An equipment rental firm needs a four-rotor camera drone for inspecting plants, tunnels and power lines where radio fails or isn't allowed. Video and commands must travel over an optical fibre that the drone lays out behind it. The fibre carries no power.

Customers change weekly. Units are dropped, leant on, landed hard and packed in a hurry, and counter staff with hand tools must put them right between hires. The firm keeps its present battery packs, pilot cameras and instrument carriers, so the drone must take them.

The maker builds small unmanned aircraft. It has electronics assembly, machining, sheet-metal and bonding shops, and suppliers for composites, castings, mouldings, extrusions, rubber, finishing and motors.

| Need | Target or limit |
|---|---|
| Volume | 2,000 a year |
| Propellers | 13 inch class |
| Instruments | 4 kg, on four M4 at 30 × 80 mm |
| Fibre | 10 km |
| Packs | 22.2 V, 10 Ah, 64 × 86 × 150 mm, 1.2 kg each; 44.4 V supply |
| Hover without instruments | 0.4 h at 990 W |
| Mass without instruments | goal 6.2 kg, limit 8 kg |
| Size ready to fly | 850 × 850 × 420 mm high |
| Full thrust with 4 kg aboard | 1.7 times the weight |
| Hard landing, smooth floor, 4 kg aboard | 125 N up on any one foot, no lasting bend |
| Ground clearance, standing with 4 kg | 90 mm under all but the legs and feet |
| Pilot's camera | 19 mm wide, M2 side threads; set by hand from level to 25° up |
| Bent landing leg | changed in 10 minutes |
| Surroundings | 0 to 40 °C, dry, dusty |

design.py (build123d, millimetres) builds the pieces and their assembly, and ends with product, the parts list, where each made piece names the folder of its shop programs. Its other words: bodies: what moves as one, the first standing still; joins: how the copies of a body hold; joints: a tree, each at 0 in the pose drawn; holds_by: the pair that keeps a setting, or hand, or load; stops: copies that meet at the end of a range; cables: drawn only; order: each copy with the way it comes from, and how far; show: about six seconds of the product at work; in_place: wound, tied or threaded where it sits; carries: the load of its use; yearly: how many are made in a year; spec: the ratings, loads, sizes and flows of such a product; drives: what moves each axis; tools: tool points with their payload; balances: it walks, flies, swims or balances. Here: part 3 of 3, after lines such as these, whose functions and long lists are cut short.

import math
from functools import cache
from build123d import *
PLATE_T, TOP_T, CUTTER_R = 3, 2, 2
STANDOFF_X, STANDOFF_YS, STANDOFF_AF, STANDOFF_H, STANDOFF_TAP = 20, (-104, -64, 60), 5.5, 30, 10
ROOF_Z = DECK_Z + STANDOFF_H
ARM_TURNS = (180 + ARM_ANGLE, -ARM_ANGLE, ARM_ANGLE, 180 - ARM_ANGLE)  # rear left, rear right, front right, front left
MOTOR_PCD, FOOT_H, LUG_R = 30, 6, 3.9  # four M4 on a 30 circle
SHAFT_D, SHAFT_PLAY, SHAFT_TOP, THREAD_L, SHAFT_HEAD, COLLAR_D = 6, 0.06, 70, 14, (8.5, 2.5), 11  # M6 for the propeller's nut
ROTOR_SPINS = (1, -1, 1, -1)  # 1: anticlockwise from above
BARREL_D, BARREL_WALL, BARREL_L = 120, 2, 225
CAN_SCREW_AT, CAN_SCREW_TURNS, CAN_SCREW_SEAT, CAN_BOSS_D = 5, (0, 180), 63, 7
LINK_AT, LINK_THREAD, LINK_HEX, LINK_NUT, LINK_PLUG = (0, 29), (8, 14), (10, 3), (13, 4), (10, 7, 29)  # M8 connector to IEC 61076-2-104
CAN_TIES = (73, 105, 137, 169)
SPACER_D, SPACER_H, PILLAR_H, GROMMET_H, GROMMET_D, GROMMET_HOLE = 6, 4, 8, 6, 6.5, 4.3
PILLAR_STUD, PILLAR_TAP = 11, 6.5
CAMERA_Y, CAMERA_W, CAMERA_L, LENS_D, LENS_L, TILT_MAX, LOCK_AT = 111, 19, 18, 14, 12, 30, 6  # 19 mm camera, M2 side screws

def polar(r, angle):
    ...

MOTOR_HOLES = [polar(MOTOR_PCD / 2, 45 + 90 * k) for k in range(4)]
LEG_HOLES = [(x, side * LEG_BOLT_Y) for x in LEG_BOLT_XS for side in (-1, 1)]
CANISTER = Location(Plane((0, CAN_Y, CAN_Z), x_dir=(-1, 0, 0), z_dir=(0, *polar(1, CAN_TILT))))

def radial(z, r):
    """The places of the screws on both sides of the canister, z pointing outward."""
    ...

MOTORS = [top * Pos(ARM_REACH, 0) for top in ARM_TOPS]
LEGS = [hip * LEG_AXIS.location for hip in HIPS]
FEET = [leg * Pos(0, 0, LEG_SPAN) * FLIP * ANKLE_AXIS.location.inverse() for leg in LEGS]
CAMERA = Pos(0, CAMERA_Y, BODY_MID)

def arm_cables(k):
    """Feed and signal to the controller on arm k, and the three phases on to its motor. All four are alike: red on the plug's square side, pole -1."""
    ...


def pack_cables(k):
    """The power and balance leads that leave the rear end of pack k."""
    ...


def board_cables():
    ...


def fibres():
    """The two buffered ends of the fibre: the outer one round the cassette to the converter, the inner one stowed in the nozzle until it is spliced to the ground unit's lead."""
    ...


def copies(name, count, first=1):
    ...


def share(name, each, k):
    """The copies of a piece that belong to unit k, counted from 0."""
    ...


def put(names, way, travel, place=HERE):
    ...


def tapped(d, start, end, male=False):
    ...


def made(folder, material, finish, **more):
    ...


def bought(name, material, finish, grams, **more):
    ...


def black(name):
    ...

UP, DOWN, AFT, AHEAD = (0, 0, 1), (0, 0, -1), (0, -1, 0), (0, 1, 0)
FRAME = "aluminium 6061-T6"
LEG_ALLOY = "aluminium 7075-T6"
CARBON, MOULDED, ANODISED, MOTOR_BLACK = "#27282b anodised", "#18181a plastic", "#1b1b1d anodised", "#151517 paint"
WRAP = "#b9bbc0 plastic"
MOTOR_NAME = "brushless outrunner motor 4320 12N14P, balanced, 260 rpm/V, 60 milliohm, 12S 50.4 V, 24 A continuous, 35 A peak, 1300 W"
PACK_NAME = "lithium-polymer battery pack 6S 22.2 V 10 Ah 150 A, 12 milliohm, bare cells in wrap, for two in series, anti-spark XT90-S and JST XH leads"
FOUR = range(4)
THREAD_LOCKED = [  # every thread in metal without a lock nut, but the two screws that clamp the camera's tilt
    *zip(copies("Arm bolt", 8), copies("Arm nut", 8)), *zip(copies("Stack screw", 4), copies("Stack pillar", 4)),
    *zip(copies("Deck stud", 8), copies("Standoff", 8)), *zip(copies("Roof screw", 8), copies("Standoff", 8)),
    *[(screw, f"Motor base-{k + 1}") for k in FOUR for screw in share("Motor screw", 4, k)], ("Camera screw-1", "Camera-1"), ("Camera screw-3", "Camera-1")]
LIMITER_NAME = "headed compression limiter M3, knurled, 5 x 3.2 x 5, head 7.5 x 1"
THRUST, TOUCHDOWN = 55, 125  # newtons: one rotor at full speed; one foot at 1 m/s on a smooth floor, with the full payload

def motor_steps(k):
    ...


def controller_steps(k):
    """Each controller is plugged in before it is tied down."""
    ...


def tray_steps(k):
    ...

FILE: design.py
def leg_steps(k):
    """Each leg is bonded on a flat plate, and changed as a whole."""
    def under_flange(name):
        return [{"put": [copy], "path": [[0, 0, -7], [*polar(2.5 * y, ARM_TURNS[k] + 90), 0]]} for copy, (_, y) in zip(share(name, 4, k), LEG_HOLES)]

    n = k + 1
    return [{"group": f"leg {n}", "steps": [{"put": [f"Leg socket-{n}"]}, *under_flange("Socket limiter"), put(f"Leg tube-{n}", UP, 45, LEGS[k]), put(f"Foot-{n}", UP, 35, LEGS[k])]},
            {"group": f"clamp {n}", "steps": [{"put": [f"Leg clamp-{n}"]}, put(share("Clamp limiter", 2, k), UP, 10)]},
            put(f"@leg {n}", DOWN, 15), put(f"@clamp {n}", UP, 15), put(share("Clamp screw", 2, k) + share("Socket screw", 2, k), UP, 30), *under_flange("Socket nut")]


def canister_steps():
    def round_about(name, first=1):
        return [put(f"{name}-{first + k}", UP, 15, CANISTER * place) for k, place in enumerate(radial(0, CAN_SCREW_SEAT))]

    return [
        {"group": "cone", "steps": [{"put": ["Nozzle-1"]}, put("Eyelet-1", DOWN, 12, CANISTER), put("Cone-1", UP, 15, CANISTER), put("Eyelet-2", UP, 90, CANISTER)]},
        {"group": "coil ring", "steps": [{"put": ["Coil ring-1"]}, *round_about("Canister insert")]},
        {"group": "end cap", "steps": [{"put": ["End cap-1"]}, *round_about("Canister insert", 1 + len(CAN_SCREW_TURNS)), put("Canister socket-1", DOWN, 50, CANISTER), put("Link nut-1", UP, 15, CANISTER)]},
        {"group": "cassette", "steps": [{"put": ["Fibre cassette-1"]}, put("Optical converter-1", UP, 20, CANISTER), put(copies("Converter screw", 2), UP, 30, CANISTER), put("Foam ring-1", DOWN, 10, CANISTER)]},
        # The cassette slides in over the pigtail. With the barrel still open, the FC plug is screwed on and the slack laid under the clips.
        {"group": "canister", "steps": [{"put": ["Barrel-1"]}, put("@coil ring", DOWN, 45, CANISTER), put("@cone", DOWN, 25, CANISTER), *round_about("Canister screw"),
                                        put("Fibre coil-1", UP, BARREL_L, CANISTER), put("@cassette", UP, 45, CANISTER), put("@end cap", UP, 25, CANISTER), *round_about("End screw")]},
        put("@canister", (0, -1, 0), 40, CANISTER), {"put": copies("Canister tie", len(CAN_TIES)), "in_place": "tied"}, put("Link plug-1", UP, 10, CANISTER)]


product = {
    "name": "Fibre-optic quadcopter, 13 inch",
    "yearly": 2000,
    "pieces": {
        "Bottom plate": made("bottom_plate", FRAME, CARBON), "Lock plate": made("lock_plate", FRAME, CARBON),
        "Clamp plate": made("clamp_plate", FRAME, CARBON), "Top plate": made("top_plate", "aluminium 5052-H32", CARBON),
        "Arm": made("arm", FRAME, CARBON), "Side rail": made("side_rail", FRAME, CARBON), "Camera cheek": made("camera_cheek", "aluminium 5052-H32", CARBON),
        "Leg socket": made("leg_socket", "PA6-GF30", MOULDED), "Leg clamp": made("leg_clamp", "PA6-GF30", MOULDED), "Foot": made("foot", "PA6-GF30", MOULDED),
        "Leg tube": made("leg_tube", LEG_ALLOY, "aluminium"),
        "Pack tray": made("pack_tray", "aluminium 5052-H32", "aluminium"), "Pack pad": made("pack_pad", "rubber EPDM", "black rubber"),
        "Saddle": made("saddle", "PA6-GF30", MOULDED), "Barrel": made("barrel", "ASA", "#dedacd plastic"),
        "Cone": made("cone", "ASA", "#0e0e10 plastic"), "Nozzle": made("nozzle", "ASA", MOULDED), "End cap": made("end_cap", "ASA", "#0e0e10 plastic"),
        "Coil ring": made("coil_ring", "ASA", MOULDED), "Fibre cassette": made("fibre_cassette", "ASA", MOULDED), "Foam ring": made("foam_ring", "foam", "dark grey foam"),
        "Capacitor holder": made("capacitor_holder", "PA6", "#161a28 plastic"),
        "Power board": made("power_board", "FR4", "black plastic"), "Flight board": made("flight_board", "FR4", "black plastic"),
        "Motor base": bought(MOTOR_NAME, "aluminium", MOTOR_BLACK, 32, threads=[tapped(4, (x, y, 0), (x, y, FOOT_H)) for x, y in MOTOR_HOLES]),
        "Stator": bought(MOTOR_NAME, "electrical steel", "#4d6b52 paint", 98), "Winding": bought(MOTOR_NAME, "copper", "copper", 48),
        "Motor shaft": bought(MOTOR_NAME, "stainless steel", "stainless steel", 18, threads=[tapped(SHAFT_D, (0, 0, SHAFT_TOP), (0, 0, SHAFT_TOP - THREAD_L), male=True)]),
        "Bell cap": bought(MOTOR_NAME, "aluminium", MOTOR_BLACK, 16), "Flux ring": bought(MOTOR_NAME, "steel", MOTOR_BLACK, 74),
        **{f"Propeller {hand}": bought(f"propeller 13 x 8, three blades, {hand}, balanced, 6 mm bore", "PA6-GF30", "#302f2c plastic", 45) for hand in ("CCW", "CW")},
        "Speed controller": bought("brushless motor controller (ESC) 12S 60 V 60 A with current limit, XT60 and MR60 sockets, heat sink, in shrink wrap, 93 x 28 x 14", "FR4 and aluminium in PVC wrap", WRAP, 42),
        "Feed plug": bought("XT60 power plug, 500 V, 30 A continuous, 60 A peak", "nylon", WRAP, 3.5),
        "Feed sleeve": bought("braided sleeving, 6 mm, cut to 10", "PET", "#4a3f3c fabric", 0.1),
        "Phase plug": bought("MR60 three-pole plug, 500 V, 30 A continuous, 60 A peak", "nylon", WRAP, 4.5),
        "Battery pack": bought(PACK_NAME, "lithium cells in PVC wrap", "#0f0f13 plastic", 1200),
        "Pack plug": bought(PACK_NAME, "nylon", "#f2b514 plastic", 8), "Balance plug": bought(PACK_NAME, "nylon", "white plastic", 1),
        "Craft plug": bought("XT90 power plug, male, 500 V 90 A, 120 A peak", "nylon", "#f2b514 plastic", 7),
        "Main fuse": bought("strip fuse MIDI 125 A 58 V DC, breaking 2500 A, bolted between two M5 lugs for 10 AWG, in shrink sleeve", "copper and nylon", "black plastic", 16),
        "Strap": bought("battery strap, 16 mm webbing with cam buckle", "fabric", "black fabric", 8, flexible=True),
        "Capacitor": bought("electrolytic capacitor 2200 uF 63 V low ESR, 18 x 35", "aluminium", "aluminium", 14),
        "Camera": bought("FPV camera 19 mm, 1500 lines, 5 V 0.6 W, brass M2 inserts", "ABS", "black plastic", 9, threads=[
            tapped(2, (side * CAMERA_W / 2, y, 0), (side * (CAMERA_W / 2 - 4.5), y, 0)) for side in (-1, 1) for y in (0, -LOCK_AT)]),
        "Optical converter": bought("optical air unit, video and serial on one fibre, 1310/1550 nm, FC port, 5 V 2 W", "aluminium", "aluminium", 32),
        "Fibre coil": bought("optical fibre coil 10 km, G.657.A2 0.25 mm, bonded in its sleeve, inside payout, FC pigtail 0.4 m", "coated glass", "#d9d2b4 plastic", 750),
        "Eyelet": bought("ceramic trumpet guide eyelet, polished, bore 4, mouth R10, shank 8", "ceramic", "#0e0e10 plastic", 6),
        "Canister socket": bought("M8 panel socket, 5 poles, keyed, rear mount, with 140 mm lead and plug, 30 V 3 A", "brass", "nickel", 5, threads=[tapped(LINK_THREAD[0], (0, 0, LINK_THREAD[1]), (0, 0, 0), male=True)]),
        "Link plug": bought("M8 cable plug, 5 poles, keyed, 30 V 3 A", "nylon", "black plastic", 6, threads=[tapped(LINK_THREAD[0], (0, 0, 0), (0, 0, LINK_PLUG[1]))]),
        "Sense socket": bought("JST GH 4-way socket with plug, 50 V 1 A", "nylon", "ivory plastic", 0.3),
        "Signal socket": bought("JST GH 2-way socket with plug, 50 V 1 A", "nylon", "ivory plastic", 0.2),
        "Camera socket": bought("JST GH 3-way socket with plug, 50 V 1 A", "nylon", "ivory plastic", 0.3),
        "Link socket": bought("JST GH 5-way socket with plug, 50 V 1 A", "nylon", "ivory plastic", 0.4),
        "Canister tie": bought("cable tie 3.6 x 450", "nylon", "black plastic", 1.9), **{f"{name} tie": bought("cable tie 3.6 x 140", "nylon", "black plastic", 0.5) for name in ("Arm", "Root")},
        "Board grommet": bought("damping grommet M3 x 6", "silicone", "red rubber", 0.2),
        "Standoff": bought("hexagon standoff M3 x 30, 5.5 across flats", "aluminium", ANODISED, 1.6, threads=[
            tapped(3, (0, 0, 0), (0, 0, STANDOFF_TAP)), tapped(3, (0, 0, STANDOFF_H), (0, 0, STANDOFF_H - STANDOFF_TAP))]),
        "Stack pillar": bought("hexagon spacer M3 x 8, male and female, stud 11", "aluminium", "aluminium", 0.6, threads=[
            tapped(3, (0, 0, 0), (0, 0, PILLAR_TAP)), tapped(3, (0, 0, PILLAR_H + PILLAR_STUD), (0, 0, PILLAR_H), male=True)]),
        "Stack spacer": bought("spacer 6 x 3.2 x 4", "nylon", "black plastic", 0.1), "Tail spacer": bought("spacer 6 x 3.2 x 8", "aluminium", ANODISED, 0.4),
        "Arm bolt": black("ISO7380 M4x16"), "Rail bolt": black("ISO7380 M4x18"), "Motor screw": black("ISO4762 M4x14"), "Camera screw": black("ISO4762 M2x6"),
        "Roof screw": black("ISO4762 M3x8"), "End screw": black("ISO7380 M3x8"), "Tray screw": {"bought": "STUD M3x10"}, "Cheek screw": black("ISO7380 M3x10"),
        "Socket screw": black("ISO7380 M3x20"), "Clamp screw": black("ISO7380 M3x25"),
        **{f"{name} limiter": bought(LIMITER_NAME, "brass", "nickel", 0.8) for name in ("Clamp", "Socket", "Saddle")},
        "Deck stud": {"bought": "STUD M3x10"}, "Payload nut": {"bought": "CLINCH M4"}, "Canister insert": {"bought": "INSERT M3x4"}, "Link nut": {"bought": "ISO4035 M8x1"},
        "Saddle bolt": black("ISO7380 M3x25"), "Stack screw": black("ISO7380 M3x25"),
        "Canister screw": black("ISO7380 M3x10"), "Converter screw": {"bought": "TAPPING 2.9x9.5"},

        "Arm nut": {"bought": "CLINCH M4"}, "Rail nut": black("ISO10511 M4"),
        **{f"{name} nut": black("ISO10511 M3") for name in ("Socket", "Cheek", "Tray", "Saddle", "Stack")},
        "Camera washer": black("DIN137 M2"), "Propeller washer": bought("large washer ISO 7093 M6, 18 x 6.4 x 1.6", "steel", "zinc steel", 2.8), "Propeller nut": {"bought": "ISO7040 M6"},
    },
    "bodies": {
        "frame": ["Bottom plate-1"],
        **{f"rotor {k + 1}": [*[f"{name}-{k + 1}" for name in ("Motor shaft", "Bell cap", "Flux ring", "Propeller washer", "Propeller nut")],
                              f"Propeller {'CCW' if ROTOR_SPINS[k] > 0 else 'CW'}-{k // 2 + 1}"] for k in FOUR},
        "camera": ["Camera-1", *copies("Camera screw", 4), *copies("Camera washer", 4)],
    },
    "joins": [
        *[[part, "Clamp plate-1", "press"] for part in copies("Deck stud", 8) + copies("Arm nut", 8)], *[[nut, "Top plate-1", "press"] for nut in copies("Payload nut", 4)],
        *[[limiter, f"Leg {name.lower()}-{k + 1}", "press"] for k in FOUR for name, each in (("Clamp", 2), ("Socket", 4)) for limiter in share(f"{name} limiter", each, k)],
        *[[limiter, "Saddle-1", "press"] for limiter in copies("Saddle limiter", 4)], *[[stud, f"Pack tray-{k + 1}", "press"] for k in (0, 1) for stud in share("Tray screw", 2, k)],
        *[[insert, name, "press"] for k, name in enumerate(("Coil ring-1", "End cap-1")) for insert in share("Canister insert", len(CAN_SCREW_TURNS), k)],  # set with heat
        *[[f"Leg tube-{k + 1}", f"{name}-{k + 1}", "glue"] for k in FOUR for name in ("Leg socket", "Foot")],  # epoxy
        *[[screw, part, "glue"] for screw, part in THREAD_LOCKED],  # medium thread lock, which a key undoes
        *[[f"{tie} tie-{k + 1}", f"{name}-{k + 1}", "tie"] for k in FOUR for tie in ("Arm", "Root") for name in ("Arm", "Speed controller")],
        *[[tie, name, "tie"] for tie in copies("Canister tie", len(CAN_TIES)) for name in ("Barrel-1", "Saddle-1")],
        *[[strap, f"{name}-{k + 1}", "tie"] for k in (0, 1) for strap in share("Strap", 2, k) for name in ("Side rail", "Battery pack")],  # drawn tight by the cam buckle
        *[[pad, f"Pack tray-{k + 1}", "glue"] for k in (0, 1) for pad in share("Pack pad", 2, k)],
        ["Foam ring-1", "Fibre cassette-1", "glue"],  # self-adhesive
        ["Nozzle-1", "Cone-1", "glue"], ["Eyelet-1", "Nozzle-1", "glue"], ["Eyelet-2", "Cone-1", "glue"],  # epoxy
        ["Capacitor-1", "Capacitor holder-1", "glue"], ["Sense socket-1", "Power board-1", "solder"],
        *[[name, "Flight board-1", "solder"] for name in ("Sense socket-2", "Camera socket-1", "Link socket-1", *copies("Signal socket", 4))],
    ],
    "joints": [
        *[{"name": f"rotor {k + 1}", "type": "hinge", "on": "frame", "moves": f"rotor {k + 1}", "at": list(MOTORS[k].position), "axis": [0, 0, ROTOR_SPINS[k]]} for k in FOUR],
        {"name": "camera tilt", "type": "hinge", "on": "frame", "moves": "camera", "at": list(CAMERA.position), "axis": [1, 0, 0], "range": [0, TILT_MAX],
         "holds_by": ["Camera-1", "Camera cheek-1"]},
    ],
    "stops": [{"joint": "camera tilt", "at": at, "between": ["Camera screw-2", "Camera cheek-1"]} for at in (0, TILT_MAX)],
    # 260 rpm/V is 0.0367 N m/A, less 0.03 N m of drag: 24 A rated (35 W in the winding), 35 A peak. The propeller gives 55 N for 1.24 N m at 8800 rpm, on 36 V.
    # Hovering at 7 kg asks 0.39 N m, and 0.61 with 4 kg more on the top plate; full thrust is then twice the weight. A longer coil in the saddle counts against those 4 kg.
    "drives": [{"joint": f"rotor {k + 1}", "by": [f"Stator-{k + 1}", f"Flux ring-{k + 1}"], "rated": 0.85, "peak": 1.25, "speed": 8800 * 6, "brake": False} for k in FOUR],
    "tools": [{"on": "Top plate-1", "at": [0, 0, ROOF_Z + TOP_T], "payload_kg": 4}],
    "carries": [{"on": ["Top plate-1"], "newtons": 40}, {"on": ["Saddle-1"], "newtons": 40}],
    "balances": True,
    # Rail 44.4 V (50.4 full), 40 A hovering with the payload, 120 A peak: two 6S packs in series, by two XT90 plugs, their bridge, two 125 A fuses and the 10 AWG main leads, to the power board and its capacitor.
    # Rail 5 V, 1 A: the power board's fused converter, by the sense lead, to flight board (0.2 A), camera (0.12 A) and optical converter (0.4 A).
    # Rail 3.3 V, 0.2 A: the flight board's regulator, fed through diodes from that rail or from USB, to processor, gyroscope, barometer and video overlay.
    # Motors 1 to 4, 35 A peak: each from the 60 A controller on its arm by three 16 AWG phases and an MR60; sleeved 14 AWG feeds from the power board by an XT60; DShot from the flight board.
    # Pack voltage and current: divider and shunt on the power board, by the sense lead, to the processor's inputs. The packs are bare cells; it is the processor that limits their current and warns of a low charge.
    # Camera: video by the camera lead, the link lead and the M8 connector on the canister's front to the optical converter; commands return on the link lead's serial pair.
    # Main leads get their fuses and plugs, feeds and phases their plugs, and the power board its leads and capacitor, on the bench, where the joints are trimmed to 1.5 and inspected: nothing is soldered on the frame.
    # There are no brakes, encoders, fans or stop button: the pilot disarms, or after a fibre break the flight board once landed, and either XT90 plug cuts all drives.
    "cables": [*[c for k in FOUR for c in arm_cables(k)], *pack_cables(0), *pack_cables(1), *board_cables(), *fibres()],
    "order": [
        {"put": ["Bottom plate-1"]}, put("Lock plate-1", UP, 15), put(copies("Arm", 4), UP, 15), put(copies("Tail spacer", 2), UP, 15),
        {"group": "deck", "steps": [{"put": ["Clamp plate-1"]}, put(copies("Deck stud", 8), DOWN, 15), put(copies("Arm nut", 8), UP, 10), put(copies("Standoff", 8), UP, 10)]},
        put("@deck", UP, 15), put(copies("Arm bolt", 8), DOWN, 25),
        put(copies("Stack screw", 4), DOWN, 45), put(copies("Stack spacer", 4), UP, 35),
        {"group": "power board", "steps": [{"put": ["Power board-1"]}, put("Sense socket-1", UP, 10)]},
        {"group": "capacitor", "steps": [{"put": ["Capacitor holder-1"]}, put("Capacitor-1", AHEAD, 20)]},
        # Board and capacitor are wired together on the bench, with the main leads in the holder's slots, and go down their screws and standoffs as one.
        put(["@power board", "@capacitor", *copies("Feed sleeve", 4)], UP, 40), put(copies("Stack pillar", 4), UP, 30),
        {"group": "saddle", "steps": [{"put": ["Saddle-1"]}, put(copies("Saddle limiter", 4), DOWN, 10)]},
        put("@saddle", DOWN, 15), put(copies("Saddle bolt", 4), UP, 40), put(copies("Saddle nut", 4), DOWN, 10),
        put(copies("Side rail", 2), DOWN, 10), put(copies("Rail bolt", 4), UP, 25), put(copies("Rail nut", 4), DOWN, 12),
        *tray_steps(0), *tray_steps(1), put(copies("Tray nut", 4), UP, 10),
        *[step for k in FOUR for step in motor_steps(k)],
        *[step for k in FOUR for step in controller_steps(k)], {"put": copies("Arm tie", 4) + copies("Root tie", 4), "in_place": "tied"},
        {"group": "flight board", "steps": [{"put": ["Flight board-1"]}, put(["Sense socket-2", "Camera socket-1", "Link socket-1", *copies("Signal socket", 4)], UP, 10), put(copies("Board grommet", 4), UP, 10)]},
        put("@flight board", UP, 25), put(copies("Stack nut", 4), UP, 12),
        {"group": "camera", "steps": [{"put": ["Camera-1"]}, put("Camera cheek-1", (-1, 0, 0), 10), put("Camera cheek-2", (1, 0, 0), 10),
                                      *[put(share(name, 2, k), (side, 0, 0), 10) for k, side in enumerate((-1, 1)) for name in ("Camera washer", "Camera screw")]]},
        put("@camera", UP, 15), put(copies("Cheek screw", 4), UP, 15), put(copies("Cheek nut", 4), DOWN, 10),
        {"group": "roof", "steps": [{"put": ["Top plate-1"]}, put(copies("Payload nut", 4), DOWN, 10)]}, put("@roof", UP, 15), put(copies("Roof screw", 8), UP, 15),
        put(copies("Main fuse", 2) + copies("Craft plug", 2), AFT, 30),
        *[step for k in FOUR for step in leg_steps(k)], *canister_steps(),
        *[put([f"Battery pack-{n}", f"Pack plug-{n}", f"Balance plug-{n}"], DOWN, 90) for n in (1, 2)], {"put": copies("Strap", 4), "in_place": "tied"},
        put(copies("Propeller CCW", 2) + copies("Propeller CW", 2), UP, 30), put(copies("Propeller washer", 4), UP, 20), put(copies("Propeller nut", 4), UP, 20),
    ],
    "show": [
        {"move": {"camera tilt": 25}, "seconds": 1},
        {"move": {f"rotor {k + 1}": 360 for k in FOUR}, "seconds": 1.5},
        {"move": {f"rotor {k + 1}": 2880 for k in FOUR}, "seconds": 3.5, "steady": True},
    ],
    "spec": {"grams": 6200, "volts": 44.4, "watts": 990, "run_hours": 0.4,
             "loads": [*[{"on": f"Motor base-{k + 1}", "newtons": THRUST, "way": UP, "at": list(MOTORS[k].position)} for k in FOUR],
                       *[{"on": f"Foot-{k + 1}", "newtons": TOUCHDOWN, "way": UP, "at": list(FEET[k].position)} for k in FOUR]]},
}
